**Background**

Makers of doors and furniture panels sand and coat full-size boards on continuous lines. At the head of the line two people still lift each board off a pallet by hand. They need a gantry panel feeder: a machine that stands over the pallet, takes the boards one at a time and lays them on its own conveyor, which feeds the line. We expect to build 40 a year.

**Goals**

- Handle boards of 2440 x 1220 mm, 6 to 40 mm thick, usually 40 kg and at most 100 kg.
- Clear a pallet from a stack top of 900 mm down to the last board, on a deck 75 mm above the floor.
- Feed four boards a minute.
- Accept boards lying up to 30 mm out of place across the feed, and deliver them within 30 mm of the line's centre.
- Feed lengthwise, to the right as seen from the loading side, at the line's 25 m/min and 825 mm pass height.
- Keep hold of a board after an emergency stop, and not drop it at once if the mains fails.

**Constraints**

- Floor space 4.7 m wide by 4.0 m deep, including pallet and conveyor; ceiling 3.8 m.
- Pallets enter from the front, through an opening at least 2.7 m wide. The floor is flat and no pit may be cut.
- Mass up to 1,600 kg, without pallet, boards and control cabinet.
- Supply 380 V, three-phase, 50 Hz; motors 5 kW in all. There is no compressed air.
- Fine sanding dust, 5 to 40 °C, two shifts a day.
- Electrical equipment to IEC 60204-1. The line builder supplies the fence. The controller has a cabinet of its own, to the right of the machine.
- The maker is a general machine builder with turning, milling, grinding, welding, sawing, sheet-metal and painting shops. Its suppliers offer castings, forgings, extrusions, mouldings, gears, plating, drives, guides and controls.

# The design

**What has to move, and how hard**

The worst board weighs 100 kg, or 981 N. I estimate 122 kg for the lifting ram with its head and 155 kg for the carriage with both drives. So the lift carries 222 kg, or 2,178 N, and the travel axis moves 377 kg. The other load case is a fault: the carriage reaches the end of its travel at full speed.

**Lifting the head, not the pallet**

A lift table would keep the head's stroke short, but it needs a pit or raises the pallet, and the brief rules out a pit. The head therefore comes down to the last board. The lift has 1,145 mm of stroke.

**Three legs and one beam**

A four-legged gantry with a moving bridge is the usual layout. Here the bridge would be a 3.4 m tube of 38 kg/m, adding about 130 kg to the 377 kg in motion. With the front beam kept as a tie, the bridge, a second runway beam (168 kg) and a fourth leg (57 kg) bring the estimated 1,390 kg to about 1,745 kg, past the 1,600 kg limit.

Instead, a portal spans the pallet and one travel beam runs back to a third leg behind the conveyor. Three feet also stand firm without packing. The front foot plates leave 3,040 mm for the pallet.

The ram hangs 277 mm beside the travel beam's centre, and the board's centre lies 55 mm farther out. This twists the beam: 2,178 N x 0.277 m + 981 N x 0.055 m = 660 Nm. An open I-beam of this height and weight has several hundred times less torsional stiffness than a closed tube, so I use 203 x 305 x 6.35 mm tube. With all 377 kg in mid-span it sags 0.16 mm (PL³/48EI). The front beam, 203 mm square, sags less than 0.5 mm under the same load.

**Holding a board that lies flat on the next one**

Clamps find no gap in a stack, so the head uses suction. Eight 105 mm cups seal on about 99 mm. At 40 kPa below atmosphere they hold 8 x 7,698 mm² x 0.04 N/mm² = 2,460 N, 2.5 times the heaviest board. Four cups would hold only 1.25 times its weight. The pallet's middle lies 55 mm to the left of the head's and 50 mm in front of it, so the cups share the load unevenly. With a board a further 30 mm out of place, the worst cup carries 163 N of its 308 N. That is a factor of 1.9, where the trade asks 2 of a vacuum lifter. The vacuum switch is therefore set to free the lift only at 60 kPa, where this cup holds 462 N; whether the cups themselves get there on porous boards, and how much time it adds to the cycle, is to be tested.

Each cup hangs on a sprung stem with 40 mm of stroke, which takes up uneven boards. With no compressed air, an electric vane pump supplies the vacuum. The valve is open without current, and an 8 l tank with a check valve stands behind it.

A flow check valve shuts off any uncovered cup. The vacuum switch therefore proves only the supply. A distance sensor on the head proves the grip: the head creeps up 50 mm and continues only if the board follows.

**The lift drive**

A screw with 10 mm lead would have to turn at 4,500 rpm for 750 mm/s. A belt would hang the load on one strand. I use a module 3 rack on the ram, with a 36-tooth pinion of 54 mm radius.

A 2.2 kW motor gives 14.7 Nm. Through a 15:1 worm gearbox at 83% that is 183 Nm, or 3,380 N at the rack, against 2,178 N. At 750 mm/s about 2,400 N remains, so a full load leaves only 10% spare there.

If the pinion hung from the gearbox alone, its 28 mm shaft would see 3,600 N x 169 mm, about 280 MPa in reversed bending. An outer bearing brings this to about 96 MPa at the keyway. Its fatigue life with notch, torsion and peak thrust has to be worked out before release.

I do not trust the worm to lock. The static torque at the motor is 7.8 Nm, and a spring-applied brake holds 30 Nm.

**The travel drive**

A 1.5 kW motor with a 7.5:1 worm gearbox gives 1,230 N at 1.05 m/s. Accelerating 377 kg at 2 m/s² takes 754 N; the rest covers rotor, seals and cable chain. Positions need only be good to some millimetres, so induction motors with encoders do, without servos. This pinion sits 70 mm below its gearbox's hollow shaft. Its shaft sees 42 MPa. Times 1.5 for peak thrust and about 2.5 for the notch at its shoulder, that is 158 MPa, against some 250 MPa for C45 in reversed bending, so it needs no outer bearing.

Two size 30 profile rails lie 190 mm apart on the beam's side. Ram and board load each pair of blocks with (2,178 N x 160 mm + 981 N x 55 mm) / 190 mm = 2.1 kN. Two size 25 rails guide the ram.

**Running out of travel**

Each axis meets a slow-down switch 200 mm before its limit switch, then a mechanical stop. On the travel axis this is a 310 J shock absorber. The moving mass brings 208 J and the peak thrust 42 J; with the rotor I estimate 280 J. That is a thin margin: if the motor's data show over 60 J in the rotor, a stronger absorber is needed.

Over 23 mm that is 12.2 kN. If the rear leg took it all, it would see 12.2 kN x 1,680 mm / 304,000 mm³ = 67 MPa. The 102 x 152 x 4.76 mm ram travels with its cups 707 mm below the lower blocks. Stopped at 24 m/s², it sees about 222 kg x 24 m/s² x 707 mm / 94,000 mm³ = 40 MPa.

**Straight rails on welded tube**

Milling 5 mm out of the beam's 6.35 mm wall would ruin it. Bright bars, with 5 mm of stock over the rail seats, are stitch-welded on instead, then milled with shoulders for rails and racks after the beam is straightened. A 0.5 mm strip behind each rack sets the backlash.

At 40 machines a year nothing pays for a mould or press tool. Frames are sawn tube and laser-cut plate, the conveyor is folded 3 mm sheet, and small round pieces are turned. The head uses slotted aluminium profile, so the cup brackets can slide to suit other boards.

**The conveyor**

Twelve rollers stand 215.9 mm apart, exactly 17 chain pitches, so short chains link each to the next without tensioners. A board lands on ten of them. A 0.75 kW gearmotor turns them at 140 rpm; on 57.15 mm rollers that is 25.1 m/min.

Four guide wheels on each side form a 1,270 mm lane, 25 mm wider than the board on each side. Their cones catch 12 mm more.

**Bought parts, cables and hoses**

Guides, gearmotors, brakes, cups, valves, sensors, chains and bearings are bought. Blocks have wipers, the lift shaft's outer bearing is sealed, and a felt pinion greases the lift pinion.

One cable chain lies in a tray on the right side of the travel beam; a second arches behind the ram. Their 82 mm radius is 5 diameters of the 16 mm hose and 7 of the motor cables, so both must be bought for tight bending. The cables of the lift and travel motors and their encoders run uncut to a connector box at the right front corner; the conveyor connects at its own control box.

**Assembly and service**

Weldments are machined and painted first. Legs, front beam and travel beam are then bolted and dowelled. Carriage, both drives and ram are built on the bench and hoisted by two eye bolts until dowels rest on the upper travel blocks. The head, vacuum supply and cables follow. The conveyor is built aside; with its guard off and its chains and end screws undone, any one roller lifts out.

**Check against the brief**

- Boards up to 100 kg: met by calculation at steady speed only with 60 kPa, with a factor of 2.8 at the worst cup (1.9 at 40 kPa). A braked stop of the travel at 5.5 m/s² (15 Nm brake x 7.5 / 0.054 m / 377 kg) then needs a friction of 0.20 at the cups (0.37 at 40 kPa); this, a braked stop while lowering, and porous boards are to be tested. Without the rotor's inertia, the lift's brake would stop a lowering load at (30 Nm x 15 / 0.054 m - 2,178 N) / 222 kg = 27.7 m/s² and put 163 N x 37.5 / 9.81 = 623 N on the worst cup, past its 462 N. The stop must first be calculated with that inertia, and a weaker brake chosen if the cup is still overloaded.
- Stack range: met. The lips rise to 1,176 mm. On a last 6 mm board, with the stems pressed in 15 mm, 11 mm remains before the limit switch.
- Four boards a minute: to be tested; I estimate 12 s a cycle.
- Misplaced boards: delivery met, with 25 mm of play in the lane. The cones reach boards 37 mm aside, but whether one slides in while the cups still hold it is to be tested.
- Feed: met, 25.1 m/min to the right, at 826 mm on adjustable feet.
- Emergency stop: pump and valve stay on; the hold on a 100 kg board under braking is open until the lift's brake is settled, and is then to be tested. Holding time after a mains failure: to be tested.
- Floor space: met, 4.18 x 3.61 m. Height: met, 3.41 m with the upper buffer squeezed by 40 mm. Opening: met, 3.04 m.
- Mass: 1,390 kg estimated, to be weighed.
- Supply and power: met, 2.2 + 1.5 + 0.75 + 0.55 = 5.0 kW at 380 V, with nothing spare.
- Dust, temperature, two-shift duty and IEC 60204-1: to be tested.

Weak spots remain. Nothing on the machine locates the pallet; it needs floor stops, which aren't in the model yet. Nor does anything notice a second board clinging to the first: if trials show this with thin or porous boards, a double-sheet sensor must be added. A full-speed hit on an absorber may slide the board off the cups, and leaves 6 mm between head and front beam. The hold on the board in this fault is missed: it needs a safety speed monitor with its own sensor, which cuts the travel motor's power and drops its brake if the carriage fails to slow in the last 200 mm before a limit switch. Braking takes (1.05 m/s)² / (2 x 5.5 m/s²) = 0.10 m of that; whether the other 0.10 m, or 0.095 s at full speed, is enough for the monitor to tell a fault from ordinary slowing and react, and for the brake to close, has to be worked out before release. The model doesn't have this monitor. The short chains between the rollers cannot be tightened, only replaced.

design.py (build123d, millimetres) builds the pieces and their assembly, and ends with product, the parts list, where each made piece names the folder of its shop programs. Its other words: bodies: what moves as one, the first standing still; joins: how the copies of a body hold; joints: a tree, each at 0 in the pose drawn; stops: copies that meet at the end of a range; loops: pins that close a linkage; couples: gears, screws, belts and cables; springs: their two ends; cables: drawn only; order: each copy with the way it comes from, and how far; show: about six seconds of the product at work; carries: the load of its use; yearly: how many are made in a year; spec: the ratings, loads, sizes and flows of such a product; drives: what moves each axis; tools: tool points with their payload. Part 1 of 4:

FILE: design.py
"""Gantry panel feeder: a vacuum head on a ram and a travelling carriage, with its roller conveyor."""

import math
from functools import cache
from typing import NamedTuple

from build123d import *


RIGHT, LEFT, BACK, FRONT, UP, DOWN = (1, 0, 0), (-1, 0, 0), (0, 1, 0), (0, -1, 0), (0, 0, 1), (0, 0, -1)
BOTH = (-1, 1)

# ---------------------------------------------------------------- sizes

# Stock
plate_t, bar_t, bracket_t, sheet_t, guard_t = 15.88, 15.875, 4.76, 3.04, 1.52
lead_in, ground_lead, lock_washer_t, weld_nut_h, weld_nut_hole = 0.5, 0.3, 2, 4, 7

travel_range = (-30, 1770)
lift_range = (-955, 190)  # the cups press on a pallet's last sheet before the lower limit switch trips
travel_force, lift_force = 1230, 3380  # N, rated
stem_stroke = 40

# Frame
tube, tube_r = 203.2, 16
tube_wall = 6.35
leg_x, leg_len, rear_leg_y = 1690, 1255, 3270
foot, anchor_pitch, anchor_d = 340, 280, 18
flange_w, flange_l, flange_bolt_y, flange_bolt_pitch = 220, 300, 126, 80
vent_d, cap_inset = 30, 3
front_len = 3590
beam_h, beam_len = 304.8, 3475
flange_z = plate_t + leg_len
front_z = flange_z + 2 * plate_t
front_top = front_z + tube
beam_z = front_top + 2 * plate_t
beam_top = beam_z + beam_h
beam_y = -tube / 2 + bracket_t

# Ram
ram_x, ram_y = 55, 570
ram_w, ram_d, ram_wall, ram_r, ram_len = 101.6, 152.4, 4.76, 12, 1875
ram_front, ram_back = ram_y - ram_d / 2, ram_y + ram_d / 2
ram_flange, ram_bolt = 200, (78, 70)
pad_w, pad_t = 31.75, 12.7
rail_pad_t, ram_pad_t, rail_shoulder = 15.5, 12.3, 3


class Guide(NamedTuple):
    """A profile rail and its flanged block, ISO 12090."""
    w: float
    h: float
    length: float
    pitch: float
    screw: int
    sink: tuple  # counterbore: diameter, depth
    block: tuple  # length, width, height over the rail's base
    steel: float  # length between the wipers
    flange: float
    holes: tuple  # along, across
    tap: int


size_30 = Guide(28, 26, 2720, 80, 8, (14, 12), (98, 90, 42), 70, 16, (52, 72), 10)
size_25 = Guide(23, 22, 1680, 60, 6, (11, 9), (84, 70, 36), 58, 14, (45, 57), 8)  # long enough for the lift buffers' whole stroke
travel_rail_y, travel_rail_z, travel_block_y, rail_pad_w = 210, (1600, 1790), (ram_y - 150, ram_y + 150), 50.8
ram_rail_z, ram_rail_y, ram_block_z = 1430, (ram_y - 40, ram_y + 40), (1705, 2070)

# Carriage; the guides set its distance from ram and beam
carriage_t, carriage_y, carriage_z = 18.5, (310, 820), (1550, 2115)
ram_rail_x = ram_x + ram_w / 2 + ram_pad_t
carriage_left = ram_rail_x + size_25.block[2]
carriage_right = carriage_left + carriage_t
travel_rail_x = carriage_right + size_30.block[2]
beam_left = travel_rail_x + rail_pad_t
beam_x, beam_right = beam_left + tube / 2, beam_left + tube
cable_hole, cable_hole_d = (790, 1719), 25
datum_pin = (8, 30)  # the blocks of one rail of each pair bear on dowels; the other rail's find their own place
hoist_eye_y = (465, 760)  # M10, for the eye bolts by which the carriage is hung

# Racks and pinions
module, pinion_teeth, felt_teeth, backlash = 3, 36, 18, 0.15
tooth_pitch, pinion_r = math.pi * module, module * pinion_teeth / 2
pinion_w, pinion_len, pinion_hub, set_screw_z = 32, 56, 60, 44
rack, rack_hole_h, rack_hole_pitch = 28.575, 9, 125
rack_bar, rack_bar_w, rack_bar_short, rack_ledge = 19.05, 25.4, 20, 5.5
rack_shim = (470, 12.7, 0.5)  # behind each rack; a thinner or a thicker strip sets the backlash
lift_rack_teeth, travel_rack_teeth = 157, 204
lift_rack_y = ram_front - rack_ledge - rack_shim[2]
lift_y, lift_z = lift_rack_y - rack + module - pinion_r, 1975
lift_rack_z = lift_z - 37.5 * tooth_pitch  # both ends stand clear of the stops' pads, however these are welded on
felt_z = lift_z + pinion_r + module * felt_teeth / 2
travel_rack_x, travel_y = 383, 640
travel_x = travel_rack_x + rack - module + pinion_r
travel_rack_y, travel_rack_z = travel_y - 9.5 * tooth_pitch, beam_top + pad_t
shaft_d, shaft_play, collar_d, spacer_bore = 28, 0.02, 34.925, 28.425
key_w, key_h, key_len, long_key_len, key_depth, keyway_top = 8, 7, 50, 90, 4, 17.3  # DIN 6885
end_washer_d, end_washer_t = 36, bracket_t


class Seat(NamedTuple):
    """A welded bar along x with a machined rebate: its seat lies at the height t, and its shoulder rises from y = edge to top."""
    ends: tuple
    w: float
    stock: float  # the bar's height as bought
    t: float
    edge: float
    top: float


# The rail pads have 5 mm of stock for the tube's bow and the pull of the welds
rail_seat = Seat((0, size_30.length / 2), rail_pad_w, 20.637, rail_pad_t, size_30.w / 2, rail_pad_t + rail_shoulder)
ram_seat = Seat((0, size_25.length), pad_w, 17.462, ram_pad_t, size_25.w / 2, ram_pad_t + rail_shoulder)
travel_rack_seat = Seat((0, travel_rack_teeth * tooth_pitch), pad_w, 25.4, pad_t, rack_hole_h + rack_shim[2], 25.4)
lift_rack_seat = Seat((rack_bar_short, lift_rack_teeth * tooth_pitch - rack_bar_short), rack_bar_w, 31.75, rack_bar, rack_bar_w / 2 - rack_ledge, 31.75)


class Gearmotor(NamedTuple):
    """A worm gearbox with hollow shaft and output flange, and its IEC brake motor."""
    centres: float
    body: tuple  # half length along the worm, reach beyond the worm, width
    hollow: float
    height: float  # from the flange face to the worm's plane
    flange: tuple  # diameter, bolt circle, H8 recess, thickness
    bolt_hole: float
    input: float  # from the output axis to the motor's face
    motor: tuple  # flange, over the fins, length
    ratio: float


nmrv_75 = Gearmotor(75, (86, 44, 112), 120, 111, (200, 165, 130, 13), 14, 112, (200, 205, 322), 15)  # frame 100L, with the reduced flange FF165 and shaft 24 x 50
nmrv_63 = Gearmotor(63, (72, 39, 103), 112, 82, (180, 150, 115, 10), 11, 95, (140, 185, 320), 7.5)
recess_deep, pilot_d, pilot_len, pilot_bore, pilot_play = 6, 100, 10, 84, 0.05

# Pinion box in front of the ram
box_y, box_z, box_left, bearing_plate_t, bearing_plate_back = (319, 454), (1852, carriage_z[1]), -6, 19.05, 490
box_t, box_screw_y = 19, (339, 386.5, 434)
box_screw_z = (box_z[0] + box_t / 2, box_z[1] - box_t / 2)
bearing_62_28, bearing_6202, bearing_window = (28, 58, 16), (15, 35, 11), 48
bearing_press, bearing_slide, bearing_float = 0.015, 0.01, 0.5  # the ring that turns is pressed; the one that stands slides
lift_shaft_x = box_left - bearing_62_28[2]

# Shelf for the travel drive
shelf_z, shelf_right, shelf_y = 1900, 560, (540, 795)
shelf_top = shelf_z + plate_t
shelf_screw_y = (565, 640, 720, 778)
shelf_ear, ear_clamp = ((545, 655), 435), (600, 470)  # the ear carries the cables' clamp
gusset_y, gusset_t, gusset_size, gusset_screws = 720, plate_t, (165, 145), (35, 115)
travel_pinion_z = travel_rack_z + 1

# Stops: buffers on the lift, shock absorbers on the travel
stop_len, stop_w, stop_screw, stop_h = 101.6, 38.1, 36, 76
buffer_d, buffer_h, buffer_stud, buffer_y = 50, 50, 12, 426
travel_stop_w, travel_stop_screw_y, travel_stop_z = 63.5, 20, 1695
absorber_d, absorber_body, absorber_stroke, absorber_button, absorber_nut = 33, (-78, 22), 23, (25, 15), (41, 8)  # M33 x 1.5, from the stop's face
absorber_out = absorber_body[1] + absorber_stroke + absorber_button[1]
striker, striker_screws = (50, 100, 12.7), (18, 38)
striker_z = travel_stop_z + (striker[1] - striker[0]) / 2
ram_stop_z = (box_z[0] - buffer_h - lift_range[1] - stop_w / 2, box_z[1] + buffer_h - lift_range[0] + stop_w / 2)
travel_stop_y = [edge + end + s * (striker[2] + absorber_out + travel_stop_w / 2) for edge, end, s in zip(carriage_y, travel_range, BOTH)]
travel_stop_x, absorber_x = beam_left - bar_t, carriage_left + carriage_t / 2

# Three switches in a row on each axis: a dog first meets an outer one, which slows the axis to 150 mm/s, then the limit in the middle
switch_len, switch_w, switch_holes, switch_seat = 36, 18, (12, 26), 13
slow_zone, overrun = 200, 12  # slowing from full speed takes 155 mm; braking from 150 mm/s takes 10, short of the buffer
travel_limit_y, travel_switch_z, lift_limit_z = 527, 1658, 1790
travel_switch_y, lift_switch_z = ([limit + k * slow_zone for k in (-1, 0, 1)] for limit in (travel_limit_y, lift_limit_z))
dog_len, dog_slot, dog_slot_x, dog_gap = slow_zone + 70, 10, 100, 3  # a dog covers both switches until its buffer is solid
dog_size, dog_hole, lift_dog_size, lift_dog_hole, lift_dog_x = (dog_len, 62, 55), 47, (dog_len, 39, 31), 30, 116
dog_lead = dog_len / 2 - overrun
travel_dog_y = [travel_limit_y + end + s * dog_lead for end, s in zip(travel_range, BOTH)]
lift_dog_z = [lift_limit_z - end + s * dog_lead for end, s in zip(lift_range[::-1], BOTH)]
travel_dog_z, lift_switch_y = travel_switch_z - dog_gap - sheet_t, ram_back + lift_dog_size[2] + dog_gap
hub_box_at, hub_box_size = (790, 1815), (140, 50, 25)

# Vacuum head
cup_z, cup_d, cup_h, cup_pitch, cup_y = 998, 105, 38, 535, 390
cup_xs = [cup_pitch * (k - 1.5) for k in range(4)]
profile_w, profile_h, head_z, head_len = 40, 80, 1195, 1690
slot_w, slot_lip, slot_inner, slot_straight, slot_depth, core_d = 8.2, 4.3, 20, 7.5, 12.3, 6.8
stem_out, bracket_size, bracket_screw_x, bracket_drop = 32, (76, 86, 51), 22.5, 6  # the brackets clear the front beam with the shock absorber solid
head_half = cup_y - stem_out
cross_len = 2 * (head_half - profile_w)
cross_xs = (cup_xs[0] - bracket_screw_x, cup_xs[1] + bracket_screw_x, cup_xs[2] - bracket_screw_x, cup_xs[3] + bracket_screw_x)
head_top = head_z + profile_h
slot_zs = (head_z + profile_w / 2, head_top - profile_w / 2)
head_plate, head_screw_y = (530, 240, 12.7), (-95, -45, 45, 95)
ram_flange_z = head_top + head_plate[2]
ram_z = ram_flange_z + plate_t
holder_d, holder_boss, holder_cone, holder_h, holder_port, holder_flat = 75, 30, 14, 52, 22, 13
stem_d, stem_lower_d, stem_thread, stem_relief = 14, 17.462, (15, 16), (7.7, 2.5)
bush_len, bush_head, bush_af, bush_thread = 30, 6, 28.575, 20
bush_z, holder_top = head_z - bracket_drop, cup_z + cup_h + holder_h
bush_top, stem_z = bush_z - bush_head + bush_len, holder_top + lock_washer_t
stem_len = bush_top - stem_z
spring_d, spring_wire, spring_coils, spring_free = 22, 1.6, 10, 115
spring_len = bush_z - bush_head - holder_top
manifold, manifold_len, manifold_x, port_pitch = 38.1, 127, -175, 25
port_xs = [port_pitch * (k - 1.5) for k in range(4)]
manifold_screws = [(-55, 12), (55, -12)]
head_sensor_x = 170
sensor_run = (ram_y + 115, ram_flange_z + 3)  # the sensor's lead lies on the head plate, where it passes under the carriage
G18, G14 = 9.728, 13.157  # pipe threads G1/8 and G1/4

# Cable chains; the arch is an eighth of a turn at each of four pins
link_pitch, link_w, link_h, link_cheek, link_pin, link_play = 62.5, 75, 35, 3, 10, 0.3  # long links
link_bend, arch_pins, link_range = 45, 4, (-2, 50)
arch_squeeze = 3.6  # how much more the middle pins bend while five share the arch
arch_w = link_pitch * (1 + math.sqrt(2))
chain_end_len, chain_end_base, chain_end_holes = 62, 22.5, (18, 42)
lift_chain_at, lift_chain_runs = (ram_x, 880, 2010), (12, 6)
travel_chain_at, travel_chain_runs = (487, 1638, 1620), (2, 17)
lift_chain_end = (lift_chain_at[0], lift_chain_at[1] - arch_w, lift_chain_at[2] + link_pitch * (lift_chain_runs[0] - lift_chain_runs[1]))
travel_chain_end = (travel_chain_at[0], travel_chain_at[1] + link_pitch * (travel_chain_runs[0] - travel_chain_runs[1]), travel_chain_at[2] + arch_w)
chain_bracket_w, saddle_len = 50, 290
lift_bracket_y, lift_bracket_screws = lift_chain_at[1] + chain_end_base + bracket_t, (783, 807)
lift_bracket_z = lift_chain_at[2] - chain_end_holes[1]
lift_bracket_size = (chain_bracket_w, lift_bracket_y - 770, carriage_left - 5)
travel_bracket_y, travel_bracket_z = travel_chain_end[1] - chain_end_holes[1], travel_chain_end[2] + chain_end_base
travel_bracket_size, travel_bracket_screw = (chain_bracket_w, shelf_top - travel_bracket_z, 120), 13
saddle_y = lift_chain_end[1] - chain_end_base
saddle_z = lift_chain_end[2] - 20 - saddle_len / 2
tray_y, tray_w, tray_h = (150, 2760), 195, 50
tray_x, tray_floor, tray_mid = beam_right + tray_w / 2, travel_chain_at[2] - chain_end_base, sum(tray_y) / 2
tray_size = (tray_y[1] - tray_y[0], tray_w, tray_h)
clip_z = (1520, 1850)
carriage_clip_y, carriage_clip_z = (613, 780), 2078
# The lane of each cable in its chain: across, toward the inside of the arch, and its diameter
hose_d = 16
travel_lanes = {"hub": (-26, 0, 8), "travel encoder": (-16.5, -5, 7), "lift encoder": (-16.5, 5, 7), "travel motor": (-6, 0, 12), "lift motor": (7, 0, 12), "hose": (22, 0, hose_d)}
lift_lanes = {"valve": (-22, 0, 5), "vacuum switch": (-15, 0, 5), "distance sensor": (-8, 0, 5), "hose": (12, 0, hose_d)}
clamp_window, clamp_len, clamp_r = (link_w - 4 * link_cheek - 2 * link_play, link_h - 2 * link_cheek), 12, 3

# Vacuum supply behind the travel beam
pump_shelf_size, pump_shelf_tip, pump_shelf_y, pump_shelf_z = (460, 580, 100), 30, 3080, 1560
pump_shelf_x, pump_floor = beam_right + pump_shelf_size[0] / 2, pump_shelf_z + bracket_t
pump_spot, tank_spot, supply_feet, supply_foot_t, supply_axis = (565, 3020), (785, pump_shelf_y), (90, 120), 5, 115

# Fittings on the frame
button_box_at, button_box = (-1738, 1452), (76, 76, 50)
lamp_at, lamp_d, lamp_pole, lamp_body, lamp_tier = (1760, -45), 50, 75, 100, 64
conduit_d, conduit_y, conduit_saddle_x, conduit_saddle_screw = 50, 25, (880, 1620), 42
tray_saddle, button_clip = (492, 290), (50, -70)
terminal_at, terminal_box, tray_earth = (551, 690), (110, 180, 80), (548, 500)
plug_at = (2185, 570)

# Conveyor
conveyor_x, conveyor_y, conveyor_len, conveyor_w = 390, 2260, 2540, 1420
side_top, side_h, side_flange = 850, 188, 40
side_z = side_top - side_h
stand_w, stand_z = 195, 75
side_size, stand_size = (conveyor_len, side_h, side_flange), (side_z - stand_z, stand_w, side_flange)
stand_xs = [conveyor_x + s * (conveyor_len - stand_w) / 2 for s in BOTH]
near_y, far_y = conveyor_y - conveyor_w / 2, conveyor_y + conveyor_w / 2
channel_size, top_channel_z, foot_channel_z = (conveyor_w - 4 * sheet_t, stand_w - 2 * sheet_t, 48), 658, 176
cross_size, cross_pitch, cross_relief = (conveyor_w, 80, 35), 560, 8
level_y, level_h, level_nut, foot_pad = 640, 155, 48, (170, 110, 7.94)
chain_pitch, sprocket_teeth, chain_roller, chain_plate, chain_inner, tooth_w = 12.7, 14, 8.51, (11.8, 1.6), 7.75, 7  # ISO 606, 08B
sprocket_r = chain_pitch / 2 / math.sin(math.pi / sprocket_teeth)
roller_links, roller_count, roller_z = 17, 12, 797
roller_pitch = roller_links * chain_pitch
roller_xs = [conveyor_x + roller_pitch * (k - (roller_count - 1) / 2) for k in range(roller_count)]
tie_xs = [conveyor_x + 2 * roller_pitch * k for k in range(-2, 3)]
guide_xs = tie_xs[:2] + tie_xs[3:]
axle_y, axle_len = near_y + sheet_t, conveyor_w - 2 * sheet_t
roller_d, roller_tube_d, roller_wall, roller_y, roller_len, cover_short = 57.15, 50.8, 2, 1584, 1311, 8
cover_bore = roller_tube_d + 0.05  # room for the glue
hub_rim, hub_plug, hub_bore = 20, 18, 30  # the long rim keeps the weld away from the bearing's seat
sprocket_rim, sprocket_len, sprocket_rows = 4, 61, (25, 47)
bearing_ys = (roller_y - hub_rim, roller_y + roller_len + sprocket_len - bearing_6202[2])
chain_ys = [roller_y + roller_len + row for row in sprocket_rows]
drive_links, drive_y, drive_height, drive_feet = 40, 2880, 100, (60, (45, 135))
motor_plate, drive_shaft_d, drive_foot_t = (150, 140, 12.7), 22, 12
shim_size, shim_count = (30, 130), 2  # under each foot; taken out, they tighten the chain
drive_sole = foot_channel_z + motor_plate[2] + shim_count * guard_t
drive_z = drive_sole + drive_height
drive_x = roller_xs[-1] - math.sqrt((drive_links * chain_pitch) ** 2 - (roller_z - drive_z) ** 2)
motor_plate_y = drive_y - sum(drive_feet[1]) / 2
chain_window = (110, 30)
chain_notch = (chain_window[0], 10)  # room for the drive chain's pins; the clips of all connecting links face the far side
guard_y, guard_screw_y, flange_notch = 2908, 2949, (72, 7)
guard_z, guard_relief, guard_slots = 780, 4, (50, 20)  # the wall's lower edge, and its slots for rollers and tie rods
guard_size = (conveyor_len + 4 * guard_t, far_y - guard_y, side_top + guard_t - guard_z)
trough_y, trough_z, trough_top, trough_gap = guard_y - guard_t - 0.3, side_z + sheet_t, 786, (1515, 1612)  # the gap passes the drive chain
trough_size = (conveyor_len, trough_top - trough_z, 50)
drive_guard_y, drive_guard_z, drive_guard_h, drive_guard_screw, shaft_notch_d = drive_y + 3, 392.5, 425, 145, 32
post_d, post_below, post_above, post_pin = 25.4, 22, 32, 12
wheel_d, wheel_h, wheel_cone, wheel_play = 40, 28, 12, 0.3
feed_y, guide_half = 2231, 655  # the lane is 25 mm wider than the board on each side; the cones catch 12 more
control_box, control_top = (240, 200, 290), 652
control_x, control_y = stand_xs[1] - channel_size[1] / 2, near_y + side_flange + 12
control_screws = [(control_y + y, z) for y in (30, 170) for z in (620, 642)]
laid_cell, outfeed_cell, conveyor_earth = (18, 1900), (1500, 2100), (1930, 630)

# Pallet and boards
board, pallet_at, bearer, bearer_pitch, deck_t = (2440, 1220, 18), (0, 520), (55, 50), 700, 25
pallet_top = bearer[1] + deck_t

# Stations of the work cycle
pick = pallet_top + 2 * board[2] - cup_z
lay = roller_z + roller_d / 2 + board[2] - cup_z
over_conveyor = feed_y - pallet_at[1]

# ---------------------------------------------------------------- holes

PITCH = {4: 0.7, 5: 0.8, 6: 1, 8: 1.25, 10: 1.5, 12: 1.75, 16: 2, 18: 1, 20: 1.5, 33: 1.5, G18: 0.907, G14: 1.337}
TAP_DRILL = {4: 3.3, 5: 4.2, 6: 5, 8: 6.8, 10: 8.5, 12: 10.2, 18: 17, 33: 31.5, G18: 8.8, G14: 11.8}
CLEAR = {4: 4.5, 5: 5.5, 6: 6.6, 8: 9, 10: 11, 12: 13.5}
# Dowel holes are reamed through both pieces together, once the frame or the head is set; here each piece gets its own
DOWEL_PRESS, DOWEL_SLIP = -0.03, 0.03


class Holes(NamedTuple):
    """Like holes: where they begin, which way they run, and how deep they are at full diameter."""
    spots: list
    along: tuple
    d: float
    depth: float
    thread: float = 0  # tapped length
    blind: bool = False
    reamed: bool = False


def clear(spots, along, screw, depth):
    return Holes(spots, along, CLEAR[screw], depth)


def tapped(spots, along, d, depth):
    return Holes(spots, along, d, depth, thread=depth)


def tapped_blind(spots, along, d, thread):
    return Holes(spots, along, d, thread + math.ceil(3 * PITCH[d]), thread=thread, blind=True)


def reamed(spots, along, d, depth):
    return Holes(spots, along, d, depth, reamed=True)


def row(count, pitch, length):
    """Evenly spaced stations, centred on a length that starts at 0."""
    return [length / 2 + pitch * (k - (count - 1) / 2) for k in range(count)]


def corners(a, b):
    return [(i * a, j * b) for i in BOTH for j in BOTH]


def rail_stations(guide):
    return row(math.ceil(guide.length / guide.pitch), guide.pitch, guide.length)


def rack_stations(teeth):
    length = teeth * tooth_pitch
    return row(math.ceil((length - 100) / rack_hole_pitch), rack_hole_pitch, length)


def rack_holes(teeth):
    return [clear([(x, rack / 2, rack_hole_h) for x in rack_stations(teeth)], FRONT, 8, rack)]


def seat_holes(seat, stations, across, screw):
    return [tapped([(x, across, seat.t) for x in stations if x < seat.ends[1]], DOWN, screw, seat.t)]


def rack_seat_holes(seat, teeth):
    return seat_holes(seat, rack_stations(teeth), seat.edge - rack_shim[2] - rack_hole_h, 8)


def flange_bolts(unit):
    return corners(*[unit.flange[1] / 2 * math.sqrt(0.5)] * 2)


def on_carriage(spots, face=0):
    """Points (y, z) of the machine on the carriage plate, whose origin lies on the lift axis."""
    return [(y - lift_y, z - lift_z, face) for y, z in spots]


def on_shelf(x, y, z):
    return x - travel_x, y - travel_y, z - shelf_z


joint_bolts = [(flange_bolt_pitch * k, s * flange_bolt_y) for s in BOTH for k in (-1, 0, 1)]
joint_dowels = [(s * flange_bolt_pitch / 2, s * flange_bolt_y) for s in BOTH]
head_dowels = [(s * ram_bolt[0], 0) for s in BOTH]
head_screws = [(x, y) for x in cross_xs[1:3] for y in head_screw_y]
ram_block_screws = [(y + b, z + a) for y in ram_rail_y for z in ram_block_z for a, b in corners(size_25.holes[0] / 2, size_25.holes[1] / 2)]
travel_block_screws = [(y + a, z + b) for y in travel_block_y for z in travel_rail_z for a, b in corners(size_30.holes[0] / 2, size_30.holes[1] / 2)]
lift_gear_screws = [(lift_y + a, lift_z + b) for a, b in flange_bolts(nmrv_75)]
ram_datums = [(ram_rail_y[1] + (size_25.block[1] + datum_pin[0]) / 2, z) for z in ram_block_z]
travel_datums = [(y, travel_rail_z[1] + (size_30.block[1] + datum_pin[0]) / 2) for y in travel_block_y]
travel_stop_screws = corners(stop_screw, travel_stop_screw_y)
box_screws = [(y, z) for y in box_screw_y for z in box_screw_z]
shelf_screws = [(y, shelf_z + plate_t / 2) for y in shelf_screw_y] + [(gusset_y, shelf_top + h) for h in gusset_screws]
travel_switch_screws = [(y, travel_switch_z + h) for y in travel_switch_y for h in switch_holes]
lift_switch_screws = [(lift_switch_y + h, z) for z in lift_switch_z for h in switch_holes]
hub_box_screws = [(hub_box_at[0], hub_box_at[1] + s * (hub_box_size[0] / 2 - 8)) for s in BOTH]
button_box_screws = [(s * 28, s * 28) for s in BOTH]
lamp_screws = [(27 * math.cos(a), 27 * math.sin(a)) for a in map(math.radians, (90, 210, 330))]
conduit_screws = [(x, conduit_y + s * conduit_saddle_screw) for x in conduit_saddle_x for s in BOTH]
terminal_screws = [(s * (terminal_box[0] / 2 + 8), 0) for s in BOTH]
supply_screws = [(x + a, y + b) for x, y in (pump_spot, tank_spot) for a, b in corners(*supply_feet)]
drive_screws = [(drive_x + s * drive_feet[0], drive_y - y) for s in BOTH for y in drive_feet[1]]
travel_dog_screws = [(y + s * dog_slot_x, travel_dog_z + dog_hole) for y in travel_dog_y for s in BOTH]
lift_dog_screws = [(lift_dog_x - lift_dog_hole, z + s * dog_slot_x) for z in lift_dog_z for s in BOTH]
tray_saddle_screws = [(tray_saddle[0] + s * conduit_saddle_screw, tray_saddle[1]) for s in BOTH]
tray_screws = {6: [*[(travel_chain_at[0] + s * chain_end_holes[0], travel_chain_at[1] - chain_end_holes[1]) for s in BOTH], tray_earth],
               5: [(terminal_at[0] + a, terminal_at[1] + b) for a, b in terminal_screws] + tray_saddle_screws}
clip_x, clip_foot, button_clip_foot = 4, -26, 14
clip_screw_x = clip_x + clip_foot
carriage_clip_screws = [(y, carriage_clip_z + clip_foot) for y in carriage_clip_y]
button_clip_screw = (button_clip[0], button_clip[1] + button_clip_foot)

# The drilled holes of each made piece, in its own coordinates
holes = {
    "Flange": [tapped([(x, y, plate_t) for x, y in joint_bolts], DOWN, 12, plate_t),
               reamed([(x, y, plate_t) for x, y in joint_dowels], DOWN, 12 + DOWEL_PRESS, plate_t)],
    "Beam pad": [clear([(x, y, 0) for x, y in joint_bolts], UP, 12, plate_t),
                 reamed([(x, y, 0) for x, y in joint_dowels], UP, 12 + DOWEL_SLIP, plate_t)],
    "Front beam": [tapped([(button_box_at[0] + a, -tube / 2, button_box_at[1] + b - front_z) for a, b in button_box_screws], BACK, 4, tube_wall),
                   tapped([(lamp_at[0] + a, lamp_at[1] + b, tube) for a, b in lamp_screws], DOWN, 4, tube_wall),
                   tapped([(x, y, tube) for x, y in conduit_screws + [button_clip_screw]], DOWN, 5, tube_wall)],
    "Travel beam": [tapped([(-tube / 2, y - beam_y, z - beam_z) for y, z in travel_dog_screws], RIGHT, 5, tube_wall)],
    "Rail pad": seat_holes(rail_seat, rail_stations(size_30), 0, size_30.screw),
    "Rack pad": rack_seat_holes(travel_rack_seat, travel_rack_teeth),
    "Stop pad": [tapped([(s * stop_screw, 0, bar_t) for s in BOTH], DOWN, 10, bar_t)],
    "Travel stop pad": [tapped([(x, y, bar_t) for x, y in travel_stop_screws], DOWN, 10, bar_t)],
    "Travel rack": rack_holes(travel_rack_teeth),
    "Lift rack": rack_holes(lift_rack_teeth),
    "Ram": [tapped([(x - ram_x, ram_d / 2, z - ram_z) for x, z in lift_dog_screws] + [(clip_screw_x, ram_d / 2, z - ram_z) for z in clip_z], FRONT, 5, ram_wall)],
    "Ram flange": [tapped([(x, y, 0) for x, y in corners(*ram_bolt)], UP, 12, plate_t),
                   reamed([(x, y, 0) for x, y in head_dowels], UP, 12 + DOWEL_PRESS, plate_t)],
    "Ram rail pad": seat_holes(ram_seat, rail_stations(size_25), 0, size_25.screw),
    "Rack bar": rack_seat_holes(lift_rack_seat, lift_rack_teeth),
    "Carriage plate": [clear(on_carriage(ram_block_screws + shelf_screws), UP, 8, carriage_t),
                       clear(on_carriage(travel_block_screws + box_screws), UP, 10, carriage_t),
                       clear(on_carriage(lift_gear_screws), UP, 12, carriage_t),
                       tapped(on_carriage([(y, lift_bracket_z) for y in lift_bracket_screws]), UP, 6, carriage_t),
                       tapped_blind(on_carriage(lift_switch_screws + hub_box_screws), UP, 4, 9),
                       tapped_blind(on_carriage(travel_switch_screws, carriage_t), DOWN, 4, 9),
                       tapped_blind(on_carriage(carriage_clip_screws, carriage_t), DOWN, 5, 8),
                       tapped_blind(on_carriage([(y, carriage_z[1]) for y in hoist_eye_y], carriage_t / 2), FRONT, 10, 18),
                       reamed(on_carriage(ram_datums), UP, datum_pin[0] + DOWEL_PRESS, carriage_t),
                       reamed(on_carriage(travel_datums, carriage_t), DOWN, datum_pin[0] + DOWEL_PRESS, carriage_t),
                       *[tapped_blind(on_carriage([(y, striker_z + h) for h in striker_screws], carriage_t / 2), way, 8, 15) for y, way in zip(carriage_y, (RIGHT, LEFT))]],
    "Shelf": [clear([(x, y, 0) for x, y in flange_bolts(nmrv_63)], UP, 10, plate_t),
              clear([on_shelf(carriage_right + g, gusset_y, shelf_z) for g in gusset_screws], UP, 8, plate_t),
              tapped_blind([on_shelf(carriage_right, y, shelf_z + plate_t / 2) for y in shelf_screw_y], RIGHT, 8, 14),
              tapped_blind([on_shelf(shelf_right, travel_bracket_y + s * travel_bracket_screw, shelf_z + plate_t / 2) for s in BOTH], LEFT, 6, 14)],
    "Gusset": [tapped_blind([(0, h, gusset_t / 2) for h in gusset_screws], RIGHT, 8, 14),
               tapped_blind([(h, 0, gusset_t / 2) for h in gusset_screws], BACK, 8, 17)],
    "Box plate": [tapped_blind([(0, y - box_y[0], box_t / 2) for y in box_screw_y], RIGHT, 10, 15),
                  tapped_blind([(carriage_left - box_left, y - box_y[0], box_t / 2) for y in box_screw_y], LEFT, 10, 15),
                  tapped([(ram_x - box_left, buffer_y - box_y[0], box_t)], DOWN, 10, box_t)],
    "Bearing plate": [clear([(y - lift_y, z - lift_z, 0) for y, z in box_screws], DOWN, 10, bearing_plate_t),
                      tapped([(0, felt_z - lift_z, 0)], DOWN, 10, bearing_plate_t)],
    "Ram stop": [clear([(s * stop_screw, 0, stop_h) for s in BOTH], DOWN, 10, stop_h)],
    "Travel stop": [clear([(x, y, stop_h) for x, y in travel_stop_screws], DOWN, 10, stop_h),
                    tapped([(0, travel_stop_w / 2, travel_stop_x - absorber_x)], FRONT, absorber_d, travel_stop_w)],
    "Lift chain bracket": [clear([(0, 0, carriage_left - lift_chain_at[0] + s * chain_end_holes[0]) for s in BOTH], FRONT, 6, bracket_t)],
    "Travel chain bracket": [clear([(0, 0, shelf_right + bracket_t - travel_chain_at[0] + s * chain_end_holes[0]) for s in BOTH], FRONT, 6, bracket_t)],
    "Chain tray": [clear([(y - tray_mid, tray_x - x, sheet_t) for x, y in spots], DOWN, screw, sheet_t) for screw, spots in tray_screws.items()],
    "Ram saddle": [clear([(lift_chain_end[2] - chain_end_holes[1] - saddle_z, s * chain_end_holes[0], 0) for s in BOTH], UP, 6, bracket_t)],
    "Striker": [clear([(h, 0, striker[2]) for h in striker_screws], DOWN, 8, striker[2])],
    "Head plate": [clear([(x, y, head_plate[2]) for x, y in head_screws], DOWN, 8, head_plate[2]),
                   clear([(x, y, head_plate[2]) for x, y in corners(*ram_bolt)], DOWN, 12, head_plate[2]),
                   reamed([(x, y, head_plate[2]) for x, y in head_dowels], DOWN, 12 + DOWEL_SLIP, head_plate[2]),
                   tapped([(manifold_x + x, y, head_plate[2]) for x, y in manifold_screws], DOWN, 5, head_plate[2]),
                   tapped([(head_sensor_x, 0, head_plate[2])], DOWN, 18, head_plate[2])],
    "Head rail": [clear([(x, -profile_w / 2, s * profile_w / 2) for x in cross_xs for s in BOTH], BACK, 8, profile_w)],
    "Head cross member": [tapped_blind([(e * cross_len / 2, 0, s * profile_w / 2) for s in BOTH], (-e, 0, 0), 8, 23) for e in BOTH],
    "Cup bracket": [Holes([(0, 0, stem_out)], FRONT, bush_thread + 0.5, bracket_t)],
    "Cup holder": [Holes([(holder_flat, 0, holder_port)], LEFT, G18, holder_flat, thread=8, blind=True)],
    "Manifold": [Holes([(-manifold_len / 2, 0, manifold / 2)], RIGHT, G14, 108, thread=12, blind=True),
                 *[Holes([(x, s * manifold / 2, manifold / 2) for x in port_xs], (0, -s, 0), G18, manifold / 2, thread=9, blind=True) for s in BOTH],
                 Holes([(0, 0, manifold)], DOWN, G14, manifold / 2, thread=11, blind=True),
                 clear([(x, y, manifold) for x, y in manifold_screws], DOWN, 5, manifold)],
    "Far side": [Holes([(conveyor_x - x, -side_h / 2, far_y - guard_screw_y) for x in tie_xs], BACK, weld_nut_hole, sheet_t)],
    "Drive leg": [Holes([(drive_guard_z + k * drive_guard_screw - (stand_z + side_z) / 2, s * stand_w / 2, far_y - guard_screw_y) for k in BOTH], (0, -s, 0), weld_nut_hole, sheet_t) for s in BOTH],
    "Drive channel": [clear([(y - conveyor_y, -channel_size[1] / 2, top_channel_z - z) for y, z in spots], BACK, screw, sheet_t) for spots, screw in ((control_screws, 5), ([conveyor_earth], 6))],
    "Motor plate": [tapped([(x - drive_x, y - motor_plate_y, motor_plate[2]) for x, y in drive_screws], DOWN, 8, motor_plate[2])],
    "Roller axle": [tapped_blind([(0, 0, 0)], UP, 8, 16), tapped_blind([(0, 0, axle_len)], DOWN, 8, 16)],
    "Guide post": [Holes([(-post_d / 2, 0, 0)], RIGHT, 16, post_d)],
    "Pinion": [tapped([(pinion_hub / 2, 0, set_screw_z)], LEFT, 8, pinion_hub / 2 - shaft_d / 2)],
}
holes["Tie rod"] = holes["Roller axle"]

# ---------------------------------------------------------------- features that many pieces share

ON_BASE = (Align.CENTER, Align.CENTER, Align.MIN)
CUT = Mode.SUBTRACT


def at(x, y, z, up=UP, across=None):
    """A place whose own z points up, and whose own x points across."""
    return Location(Plane((x, y, z), x_dir=across or (BACK if up[0] else RIGHT), z_dir=up))


def block(xs, ys, zs, mode=Mode.ADD):
    with Locations((min(xs), min(ys), min(zs))):
        Box(*(abs(b - a) for a, b in (xs, ys, zs)), align=Align.MIN, mode=mode)


def peg(spots, along, d, length, mode=Mode.ADD):
    with Locations(*[at(*spot, along) for spot in spots]):
        Cylinder(d / 2, length, align=ON_BASE, mode=mode)


def outline(points, plane=Plane.XY):
    with BuildSketch(plane) as sketch:
        with BuildLine():
            Polyline(*points, close=True)
        make_face()
    return sketch.sketch


def turned(points, mode=Mode.ADD):
    """Revolves (radius, z) points about z."""
    revolve(outline(points, Plane.XZ), Axis.Z, mode=mode)


def hexagon(af, z, height, mode=Mode.ADD):
    reach = af / math.sqrt(3)
    points = [(reach * math.cos(k * math.pi / 3), reach * math.sin(k * math.pi / 3)) for k in range(6)]
    extrude(outline(points, Plane.XY.offset(z)), height, dir=UP, mode=mode)


def drill(groups):
    """Threads are plain at their major diameter; blind holes end in the drill's point; reamed holes have a lead-in."""
    for h in groups:
        r = h.d / 2
        core = TAP_DRILL[h.d] / 2 if h.thread and h.blind else r
        wall = [(r + lead_in, 0), (r, lead_in)] if h.reamed else [(r, 0)]
        wall += [(r, h.thread), (core, h.thread)] if core < r else []
        wall += [(core, h.depth), (0, h.depth + h.blind * core / math.tan(math.radians(59)))]
        tool = Solid.revolve(outline([(0, 0), *wall], Plane.XZ).face(), 360, Axis.Z)
        with Locations(*[at(*spot, h.along) for spot in h.spots]):
            add(tool, mode=CUT)


def tube_section(w, h, wall, r, plane):
    with BuildSketch(plane) as section:
        RectangleRounded(w, h, r)
        RectangleRounded(w - 2 * wall, h - 2 * wall, r - wall, mode=CUT)
    return section.sketch


def plate_outline(w, h, r, windows=()):
    """A rounded rectangle with round windows (x, y, d)."""
    with BuildSketch() as sketch:
        RectangleRounded(w, h, r)
        for x, y, d in windows:
            with Locations((x, y)):
                Circle(d / 2, mode=CUT)
    return sketch.sketch


def channel(length, web, leg, t):
    """Sheet folded to a U along x: the web lies on z = 0, the inside radius is one thickness."""
    with BuildSketch(Plane.YZ) as section:
        with Locations((0, leg)):
            RectangleRounded(web, 2 * leg, 2 * t)
            RectangleRounded(web - 2 * t, 2 * (leg - t), t, mode=CUT)
            Rectangle(web, leg, align=(Align.CENTER, Align.MIN), mode=CUT)
    extrude(section.sketch, length / 2, both=True)


def angle(length, base, leg, t):
    """Sheet folded to an L along x: its heel is the x axis, the base runs to -y and the leg up."""
    with BuildSketch(Plane.YZ) as section:
        with Locations((-base, leg)):
            RectangleRounded(2 * base, 2 * leg, 2 * t)
            RectangleRounded(2 * (base - t), 2 * (leg - t), t, mode=CUT)
        Rectangle(base, leg, align=(Align.MAX, Align.MIN), mode=Mode.INTERSECT)
    extrude(section.sketch, length / 2, both=True)


def gear_outline(teeth, thinner):
    """Involute teeth, 20 degrees, the first on +x."""
    r, pressure = module * teeth / 2, math.radians(20)
    base, root, tip = r * math.cos(pressure), r - 1.25 * module, r + module
    involute = lambda a: math.tan(a) - a
    half = lambda q: (tooth_pitch / 2 - thinner) / (2 * r) + involute(pressure) - involute(math.acos(min(1, base / q)))
    radii = [root + (tip - root) * k / 6 for k in range(7)]
    polar = lambda q, a: (q * math.cos(a), q * math.sin(a))
    with BuildSketch() as gear:
        with BuildLine():
            for k in range(teeth):
                a, step = 2 * math.pi * k / teeth, 2 * math.pi / teeth
                rise, fall = ([polar(q, a + s * half(q)) for q in radii] for s in BOTH)
                Spline(*rise)
                ThreePointArc(rise[-1], polar(tip, a), fall[-1])
                Spline(*fall[::-1])
                ThreePointArc(fall[0], polar(root, a + step / 2), polar(root, a + step - half(root)))
        make_face()
    return gear.sketch


# ---------------------------------------------------------------- frame

anchor_holes = [(x, y, anchor_d) for x, y in corners(anchor_pitch / 2, anchor_pitch / 2)]  # for M16 floor anchors, which are set on site and left out
plate_r = 5


@cache
def make_foot_plate():
    with BuildPart() as plate:
        extrude(plate_outline(foot, foot, plate_r, anchor_holes), plate_t)
    return plate.part


def leg(length):
    with BuildPart() as post:
        extrude(tube_section(tube, tube, tube_wall, tube_r, Plane.XY), length)
    return post.part


@cache
def make_front_leg():
    return leg(leg_len)


@cache
def make_rear_leg():
    return leg(front_top - plate_t)


@cache
def make_flange():
    with BuildPart() as plate:
        extrude(plate_outline(flange_w, flange_l, plate_r, [(0, 0, vent_d)]), plate_t)
        drill(holes["Flange"])
    return plate.part


@cache
def make_beam_pad():
    with BuildPart() as plate:
        extrude(plate_outline(flange_w, flange_l, plate_r), plate_t)
        drill(holes["Beam pad"])
    return plate.part


@cache
def make_front_beam():
    with BuildPart() as beam:
        extrude(tube_section(tube, tube, tube_wall, tube_r, Plane(at(0, 0, tube / 2, RIGHT))), front_len / 2, both=True)
        drill(holes["Front beam"])
    return beam.part


@cache
def make_travel_beam():
    with BuildPart() as beam:
        extrude(tube_section(tube, beam_h, tube_wall, tube_r, Plane(at(0, 0, beam_h / 2, BACK))), beam_len)
        drill(holes["Travel beam"])
    return beam.part


def cap(w, h, r):
    """Closes a tube, a little smaller than it to leave a land for the weld; the tube vents by its screw holes."""
    with BuildPart() as plate:
        extrude(plate_outline(w - 2 * cap_inset, h - 2 * cap_inset, r - cap_inset), bracket_t)
    return plate.part


@cache
def make_front_beam_cap():
    return cap(tube, tube, tube_r)


@cache
def make_travel_beam_cap():
    return cap(tube, beam_h, tube_r)


def seat_bar(name, seat):
    # Bright bar, stitch-welded on. The weldment is straightened to 1 mm, and all its seats and shoulders are then machined on it;
    # the holes run on into the tube's wall, where they aren't drawn
    with BuildPart() as bar:
        block(seat.ends, (-seat.w / 2, seat.w / 2), (0, seat.top))
        block(seat.ends, (-seat.w / 2, seat.edge), (seat.t, seat.top), CUT)
        drill(holes[name])
    return bar.part


@cache
def make_rail_pad():
    """Two lie end to end under each rail: they are milled one after the other, and ground as one."""
    return seat_bar("Rail pad", rail_seat)


@cache
def make_rack_pad():
    return seat_bar("Rack pad", travel_rack_seat)


def stop(name, width, height):
    with BuildPart() as body:
        Box(stop_len, width, height, align=ON_BASE)
        drill(holes[name])
    return body.part


@cache
def make_stop_pad():
    return stop("Stop pad", stop_w, bar_t)


@cache
def make_travel_stop_pad():
    return stop("Travel stop pad", travel_stop_w, bar_t)


def cut_out(cuts, t):
    """Round holes (x, y, d) in the part of a sheet that lies on z = 0."""
    for x, y, d in cuts:
        peg([(x, y, 0)], UP, d, t, CUT)


def folded(size, t, cuts=(), drilled=()):
    with BuildPart() as sheet:
        channel(*size, t)
        cut_out(cuts, t)
        drill(drilled)
    return sheet.part


@cache
def make_chain_tray():
    return folded(tray_size, sheet_t, drilled=holes["Chain tray"])


pump_shelf_cuts = [(beam_x + y - pump_shelf_x, rear_leg_y + x - pump_shelf_y, 22) for x, y in joint_bolts if y > 0]  # for the screws of the rear leg
pump_shelf_cuts += [(x - pump_shelf_x, y - pump_shelf_y, CLEAR[8]) for x, y in supply_screws]


@cache
def make_pump_shelf():
    reach, width, high = pump_shelf_size
    with BuildPart() as shelf:
        channel(reach, width, high, bracket_t)
        extrude(outline([(-reach / 2, high), (reach / 2, high), (reach / 2, pump_shelf_tip)], Plane.XZ), width, both=True, mode=CUT)
        cut_out(pump_shelf_cuts, bracket_t)
    return shelf.part


@cache
def make_travel_stop():
    return stop("Travel stop", travel_stop_w, stop_h)


@cache
def make_ram_stop():
    return stop("Ram stop", stop_w, stop_h)


def bracket(size, t, cuts, drilled=()):
    with BuildPart() as sheet:
        angle(*size, t)
        cut_out(cuts, t)
        drill(drilled)
    return sheet.part


def dog_slots(from_heel):
    """They let the point be set at which a dog trips its switches."""
    with BuildSketch() as slots:
        with Locations(*[(s * dog_slot_x, -from_heel) for s in BOTH]):
            SlotCenterToCenter(dog_slot, CLEAR[5])
    return slots.sketch


@cache
def make_switch_dog():
    with BuildPart() as dog:
        angle(*dog_size, sheet_t)
        extrude(dog_slots(dog_hole), sheet_t, mode=CUT)
    return dog.part


@cache
def make_lift_dog():
    """A Z: it steps out from the ram's back, past the blocks, and holds its flag before the switches' heads."""
    length, flange, step = lift_dog_size
    with BuildPart() as half:
        angle(length, flange, step / 2, sheet_t)
    with BuildPart() as dog:
        add(half.part)
        with Locations((0, -sheet_t, step)):
            add(half.part, rotation=(180, 0, 0))
        extrude(dog_slots(lift_dog_hole), sheet_t, mode=CUT)
    return dog.part


# ---------------------------------------------------------------- racks, pinions and shafts


def toothed_rack(name, teeth):
    """Along x, its back on z = 0; it begins and ends in the middle of a tooth."""
    slope = math.tan(math.radians(20))
    gap = lambda z: tooth_pitch / 4 + backlash / 2 + (z - rack + module) * slope
    root = rack - 2.25 * module
    flanks = [((k + 0.5) * tooth_pitch + s * gap(z), z) for k in range(teeth) for s, z in ((-1, rack), (-1, root), (1, root), (1, rack))]
    with BuildPart() as bar:
        extrude(outline([(0, 0), (0, rack), *flanks, (teeth * tooth_pitch, rack), (teeth * tooth_pitch, 0)], Plane.XZ), rack / 2, both=True)
        drill(holes[name])
    return bar.part


@cache
def make_travel_rack():
    return toothed_rack("Travel rack", travel_rack_teeth)


@cache
def make_lift_rack():
    return toothed_rack("Lift rack", lift_rack_teeth)


def keyed_bore(z0, z1):
    r = shaft_d / 2
    turned([(0, z0), (r + lead_in, z0), (r, z0 + lead_in), (r, z1 - lead_in), (r + lead_in, z1), (0, z1)], CUT)
    block((0, keyway_top), (-key_w / 2, key_w / 2), (z0, z1), CUT)


@cache
def make_pinion():
    with BuildPart() as pinion:
        extrude(gear_outline(pinion_teeth, backlash), pinion_w)
        turned([(0, pinion_w), (pinion_hub / 2, pinion_w), (pinion_hub / 2, pinion_len - 1), (pinion_hub / 2 - 1, pinion_len), (0, pinion_len)])
        keyed_bore(0, pinion_len)
        drill(holes["Pinion"])
    return pinion.part


# Shafts, from the pinion's end: (diameter, where that step ends); the keys (middle, length); the tapped ends. Each fills its gearbox's hollow shaft
seat_d, journal_d = shaft_d - shaft_play, shaft_d + 0.01
lift_pinion_x = ram_x - pinion_w / 2
lift_hollow_x = carriage_right + nmrv_75.height - nmrv_75.hollow / 2
lift_steps = [(journal_d, bearing_62_28[2]), (seat_d, lift_hollow_x + nmrv_75.hollow - 1 - lift_shaft_x)]
lift_keys = ((lift_pinion_x + pinion_len / 2 - lift_shaft_x, key_len), (lift_hollow_x + nmrv_75.hollow / 2 - lift_shaft_x, long_key_len))
short_spacer_len, long_spacer_len = lift_pinion_x - box_left, lift_hollow_x - lift_pinion_x - pinion_len
travel_hollow_z = shelf_top + nmrv_63.height - nmrv_63.hollow / 2
travel_shaft_z = travel_pinion_z + 1
travel_steps = [(seat_d, pinion_len - 1), (collar_d, travel_hollow_z - travel_shaft_z), (seat_d, travel_hollow_z + nmrv_63.hollow - 1 - travel_shaft_z)]
travel_keys = ((travel_steps[0][1] / 2, key_len), (travel_steps[1][1] + nmrv_63.hollow / 2, long_key_len))
for shaft_name, steps in (("Lift shaft", lift_steps), ("Travel shaft", travel_steps)):
    holes[shaft_name] = [tapped_blind([(0, 0, 0)], UP, 10, 18), tapped_blind([(0, 0, steps[-1][1])], DOWN, 10, 18)]


def stepped(steps):
    """The outline (radius, z) of a shaft, every outer edge with its lead-in."""
    points, z0, last = [], 0, 0
    for k, (d, z1) in enumerate(steps):
        r, following = d / 2, steps[k + 1][0] if k + 1 < len(steps) else 0
        points += [(r - lead_in, z0), (r, z0 + lead_in)] if d > last else [(r, z0)]
        points += [(r, z1 - lead_in), (r - lead_in, z1)] if d > following else [(r, z1)]
        z0, last = z1, d
    return points


def key_outline(length, plane):
    with BuildSketch(plane) as sketch:
        SlotOverall(length, key_w)
    return sketch.sketch


def drive_shaft(name, points, keys):
    with BuildPart() as shaft:
        turned([(0, 0), *points, (0, points[-1][1])])
        for z, length in keys:
            extrude(key_outline(length, Plane(at(shaft_d / 2 - key_depth, 0, z, RIGHT, UP))), key_h, mode=CUT)
        drill(holes[name])
    return shaft.part


lift_shaft_points = [(journal_d / 2 - ground_lead, 0), (journal_d / 2, ground_lead), (journal_d / 2, lift_steps[0][1]), (seat_d / 2, lift_steps[0][1]),
                     (seat_d / 2, lift_steps[1][1] - ground_lead), (seat_d / 2 - ground_lead, lift_steps[1][1])]


@cache
def make_lift_shaft():
    """Plain ground bar: its two end screws clamp bearing, spacers, pinion and the gearbox's hollow shaft together."""
    return drive_shaft("Lift shaft", lift_shaft_points, lift_keys)


@cache
def make_travel_shaft():
    return drive_shaft("Travel shaft", stepped(travel_steps), travel_keys)


@cache
def make_short_spacer():
    return pipe(collar_d, spacer_bore, short_spacer_len)


@cache
def make_long_spacer():
    return pipe(collar_d, spacer_bore, long_spacer_len)


@cache
def make_end_washer():
    with BuildPart() as washer:
        Cylinder(end_washer_d / 2, end_washer_t, align=ON_BASE)
        Hole(CLEAR[10] / 2)
    return washer.part


# ---------------------------------------------------------------- carriage

carriage_size = (carriage_y[1] - carriage_y[0], carriage_z[1] - carriage_z[0])
carriage_mid = on_carriage([(sum(carriage_y) / 2, sum(carriage_z) / 2)])[0]
shelf_points = [on_shelf(x, y, shelf_z)[:2] for x, y in (
    (carriage_right, shelf_y[0]), (shelf_ear[0][0], shelf_y[0]), (shelf_ear[0][0], shelf_ear[1]), (shelf_ear[0][1], shelf_ear[1]),
    (shelf_ear[0][1], shelf_y[0]), (shelf_right, shelf_y[0] + 60), (shelf_right, shelf_y[1]), (carriage_right, shelf_y[1]))]
gusset_nose = 20
gusset_points = [(0, 0), (gusset_size[0], 0), (gusset_size[0], gusset_nose), (gusset_nose, gusset_size[1]), (0, gusset_size[1])]


def pilot(t):
    """The bore for a gearbox's pilot ring, with its lead-in."""
    r = pilot_d / 2
    turned([(0, 0), (r, 0), (r, t - lead_in), (r + lead_in, t), (0, t)], CUT)


def ring_points(unit):
    small, large, top = (pilot_d - pilot_play) / 2, (unit.flange[2] - pilot_play) / 2, recess_deep - 0.2
    return [(small - lead_in, -pilot_len), (small, lead_in - pilot_len), (small, 0), (large, 0), (large, top - lead_in), (large - lead_in, top)]

def pilot_ring(unit):
    """Centres the recess of a gearbox's flange on the bore of its plate, whose face is z = 0."""
    points = ring_points(unit)
    with BuildPart() as ring:
        turned([(pilot_bore / 2, points[0][1]), *points, (pilot_bore / 2, points[-1][1])])
    return ring.part


@cache
def make_lift_pilot_ring():
    return pilot_ring(nmrv_75)


@cache
def make_travel_pilot_ring():
    return pilot_ring(nmrv_63)


@cache
def make_carriage_plate():
    with BuildPart() as plate:
        with BuildSketch():
            with Locations(carriage_mid):
                RectangleRounded(*carriage_size, plate_r)
            with Locations(*on_carriage([cable_hole])):
                Circle(cable_hole_d / 2, mode=CUT)
        extrude(amount=carriage_t)
        pilot(carriage_t)
        drill(holes["Carriage plate"])
    return plate.part


@cache
def make_striker():
    """Widens an edge of the carriage plate to the whole button of its shock absorber."""
    with BuildPart() as plate:
        extrude(plate_outline(striker[1], striker[0], plate_r), striker[2])
        drill(holes["Striker"])
    return plate.part


def shelf_outline(stock=0):
    """The edge toward the carriage plate is milled with the pilot, from so much stock."""
    with BuildSketch() as blank:
        Polygon(*[(x - stock * (x == shelf_points[0][0]), y) for x, y in shelf_points], align=None)
        fillet(blank.vertices().sort_by(Axis.X)[2:], plate_r)
        with Locations(on_shelf(*ear_clamp, shelf_z)):
            RectangleRounded(*clamp_window, clamp_r, mode=CUT)
    return blank.sketch


@cache
def make_shelf():
    with BuildPart() as plate:
        extrude(shelf_outline(), plate_t)
        pilot(plate_t)
        drill(holes["Shelf"])
    return plate.part


@cache
def make_gusset():
    with BuildPart() as plate:
        extrude(outline(gusset_points), gusset_t)
        drill(holes["Gusset"])
    return plate.part


box_plate_size = (carriage_left - box_left, box_y[1] - box_y[0], box_t)
bearing_plate_span = ((box_y[0] - lift_y, bearing_plate_back - lift_y), (box_z[0] - lift_z, box_z[1] - lift_z), (-bearing_plate_t, 0))
bearing_seat = (bearing_62_28[1] + bearing_slide, bearing_62_28[2] + bearing_float)


@cache
def make_box_plate():
    with BuildPart() as plate:
        Box(*box_plate_size, align=Align.MIN)
        drill(holes["Box plate"])
    return plate.part


@cache
def make_bearing_plate():
    seat, deep = bearing_seat[0] / 2, bearing_seat[1]
    with BuildPart() as plate:
        block(*bearing_plate_span)
        turned([(0, 0), (seat + lead_in, 0), (seat, -lead_in), (seat, -deep), (bearing_window / 2, -deep), (bearing_window / 2, -bearing_plate_t), (0, -bearing_plate_t)], CUT)
        drill(holes["Bearing plate"])
    return plate.part


lift_bracket_cuts = [(0, y - lift_bracket_y, CLEAR[6]) for y in lift_bracket_screws]
travel_bracket_cuts = [(s * travel_bracket_screw, plate_t / 2 - travel_bracket_size[1], CLEAR[6]) for s in BOTH]


@cache
def make_lift_chain_bracket():
    return bracket(lift_bracket_size, bracket_t, lift_bracket_cuts, holes["Lift chain bracket"])


@cache
def make_travel_chain_bracket():
    return bracket(travel_bracket_size, bracket_t, travel_bracket_cuts, holes["Travel chain bracket"])


# ---------------------------------------------------------------- ram


@cache
def make_ram():
    with BuildPart() as ram:
        extrude(tube_section(ram_w, ram_d, ram_wall, ram_r, Plane.XY), ram_len)
        drill(holes["Ram"])
    return ram.part


@cache
def make_ram_cap():
    return cap(ram_w, ram_d, ram_r)


@cache
def make_ram_flange():
    with BuildPart() as plate:
        extrude(plate_outline(ram_flange, ram_flange, plate_r, [(0, 0, vent_d)]), plate_t)
        drill(holes["Ram flange"])
    return plate.part


@cache
def make_ram_rail_pad():
    return seat_bar("Ram rail pad", ram_seat)


@cache
def make_rack_bar():
    return seat_bar("Rack bar", lift_rack_seat)


saddle_size = (saddle_len, link_w, saddle_y - ram_back)


@cache
def make_ram_saddle():
    return folded(saddle_size, bracket_t, drilled=holes["Ram saddle"])


# ---------------------------------------------------------------- vacuum head


def profile_points():
    """The outline of the 40 x 80 profile with its six 8 mm slots, and its middle void."""
    slot = [(slot_w / 2, 0), (slot_w / 2, slot_lip), (slot_inner / 2, slot_lip), (slot_inner / 2, slot_straight), (slot_w / 2, slot_depth)]
    slot = [(-u, v) for u, v in slot] + slot[::-1]
    a, b, edge = profile_w / 2, profile_h / 2, 1.5
    half = [(edge - a, -b), *[(u, v - b) for u, v in slot], (a - edge, -b), (a, edge - b),
            *[(a - v, c + u) for c in (-a, a) for u, v in slot], (a, b - edge)]
    void = [(-16, -7), (-12, -7), (-4, -13), (4, -13), (12, -7), (16, -7)]
    return half + [(-u, -v) for u, v in half], void + [(-u, -v) for u, v in void]


def profile(name, length):
    outer, void = profile_points()
    with BuildPart() as bar:
        with BuildSketch(Plane.YZ):
            Polygon(*outer, align=None)
            Polygon(*void, align=None, mode=CUT)
            with GridLocations(0, profile_w, 1, 2):
                Circle(core_d / 2, mode=CUT)
        extrude(amount=length / 2, both=True)
        drill(holes[name])
    return bar.part


@cache
def make_head_rail():
    return profile("Head rail", head_len)


@cache
def make_head_cross_member():
    return profile("Head cross member", cross_len)


@cache
def make_head_plate():
    with BuildPart() as plate:
        extrude(plate_outline(*head_plate[:2], plate_r), head_plate[2])
        drill(holes["Head plate"])
    return plate.part


cup_bracket_cuts = [(s * bracket_screw_x, bush_z - z, CLEAR[8]) for s in BOTH for z in slot_zs]


@cache
def make_cup_bracket():
    return bracket(bracket_size, bracket_t, cup_bracket_cuts, holes["Cup bracket"])


bush_relief = (17.7, 2.5)  # diameter and width of the thread's run-out


@cache
def make_stem_bush():
    """M20 x 1.5; z = 0 is the face that seats on the bracket, and the hexagon takes the spring."""
    r, tip, bore = bush_thread / 2, bush_head - bush_len, stem_d / 2
    with BuildPart() as bush:
        hexagon(bush_af, 0, bush_head)
        turned([(0, 0), (r, 0), (r, tip + 1), (r - 1, tip), (0, tip)])
        relief(bush_relief, -bush_relief[1], bush_af)
        turned([(0, tip), (bore, tip), (bore, bush_head - lead_in), (bore + lead_in, bush_head), (0, bush_head)], CUT)
    return bush.part


stem_shoulder = spring_len - lock_washer_t - stem_stroke
stem_top = stem_thread[0] + stem_len
stem_steps = [(10, stem_thread[0]), (stem_lower_d, stem_thread[0] + stem_shoulder), (stem_d - 0.06, stem_top), (10, stem_top + stem_thread[1])]
stem_reliefs = (stem_thread[0] - stem_relief[1], stem_top)


def relief(size, z, outside):
    """A thread's run-out, from z upward."""
    turned([(size[0] / 2, z), (outside / 2, z), (outside / 2, z + size[1]), (size[0] / 2, z + size[1])], CUT)


@cache
def make_cup_stem():
    """M10 at both ends; its shoulder meets the bush at the end of the stroke."""
    with BuildPart() as stem:
        turned([(0, 0), *stepped(stem_steps), (0, stem_steps[-1][1])])
        for z in stem_reliefs:
            relief(stem_relief, z, stem_d)
    return stem.part


@cache
def make_stem_spring():
    with BuildPart() as spring:
        Cylinder(spring_d / 2, spring_len, align=ON_BASE)
        Hole(spring_d / 2 - spring_wire)
    return spring.part


holder_points = [(holder_d / 2, 0), (holder_d / 2, 3), (holder_boss / 2, holder_cone), (holder_boss / 2, holder_h - lead_in), (holder_boss / 2 - lead_in, holder_h)]
holder_ends = [Holes([(0, 0, 0)], UP, G14, holder_port, thread=10.5, blind=True), tapped_blind([(0, 0, holder_h)], DOWN, 10, 16)]


@cache
def make_cup_holder():
    """G1/4 for the cup below, G1/8 for the tube in a flat on its side; the M10 for the stem ends short of the air way."""
    with BuildPart() as holder:
        turned([(0, 0), *holder_points, (0, holder_h)])
        block((holder_flat, holder_boss), (-holder_boss, holder_boss), (holder_cone, holder_h), CUT)
        drill(holder_ends + holes["Cup holder"])
    return holder.part


@cache
def make_manifold():
    with BuildPart() as body:
        Box(manifold_len, manifold, manifold, align=ON_BASE)
        drill(holes["Manifold"])
    return body.part


# ---------------------------------------------------------------- conveyor

side_cuts = [(x - conveyor_x, side_z + side_h / 2 - roller_z, CLEAR[8]) for x in roller_xs + tie_xs]
cell_hole = 18.5
cross_cuts = [(laid_cell[1] - conveyor_y, laid_cell[0], cell_hole)]
drive_channel_cuts = [(outfeed_cell[1] - conveyor_y, outfeed_cell[0] - stand_xs[1], cell_hole)]
guard_cuts = [(x - conveyor_x, guard_y - guard_screw_y, CLEAR[5]) for x in tie_xs]
window_at = (chain_ys[0] - conveyor_y, drive_x + (roller_xs[-1] - drive_x) * (top_channel_z - drive_z) / (roller_z - drive_z) - stand_xs[1])
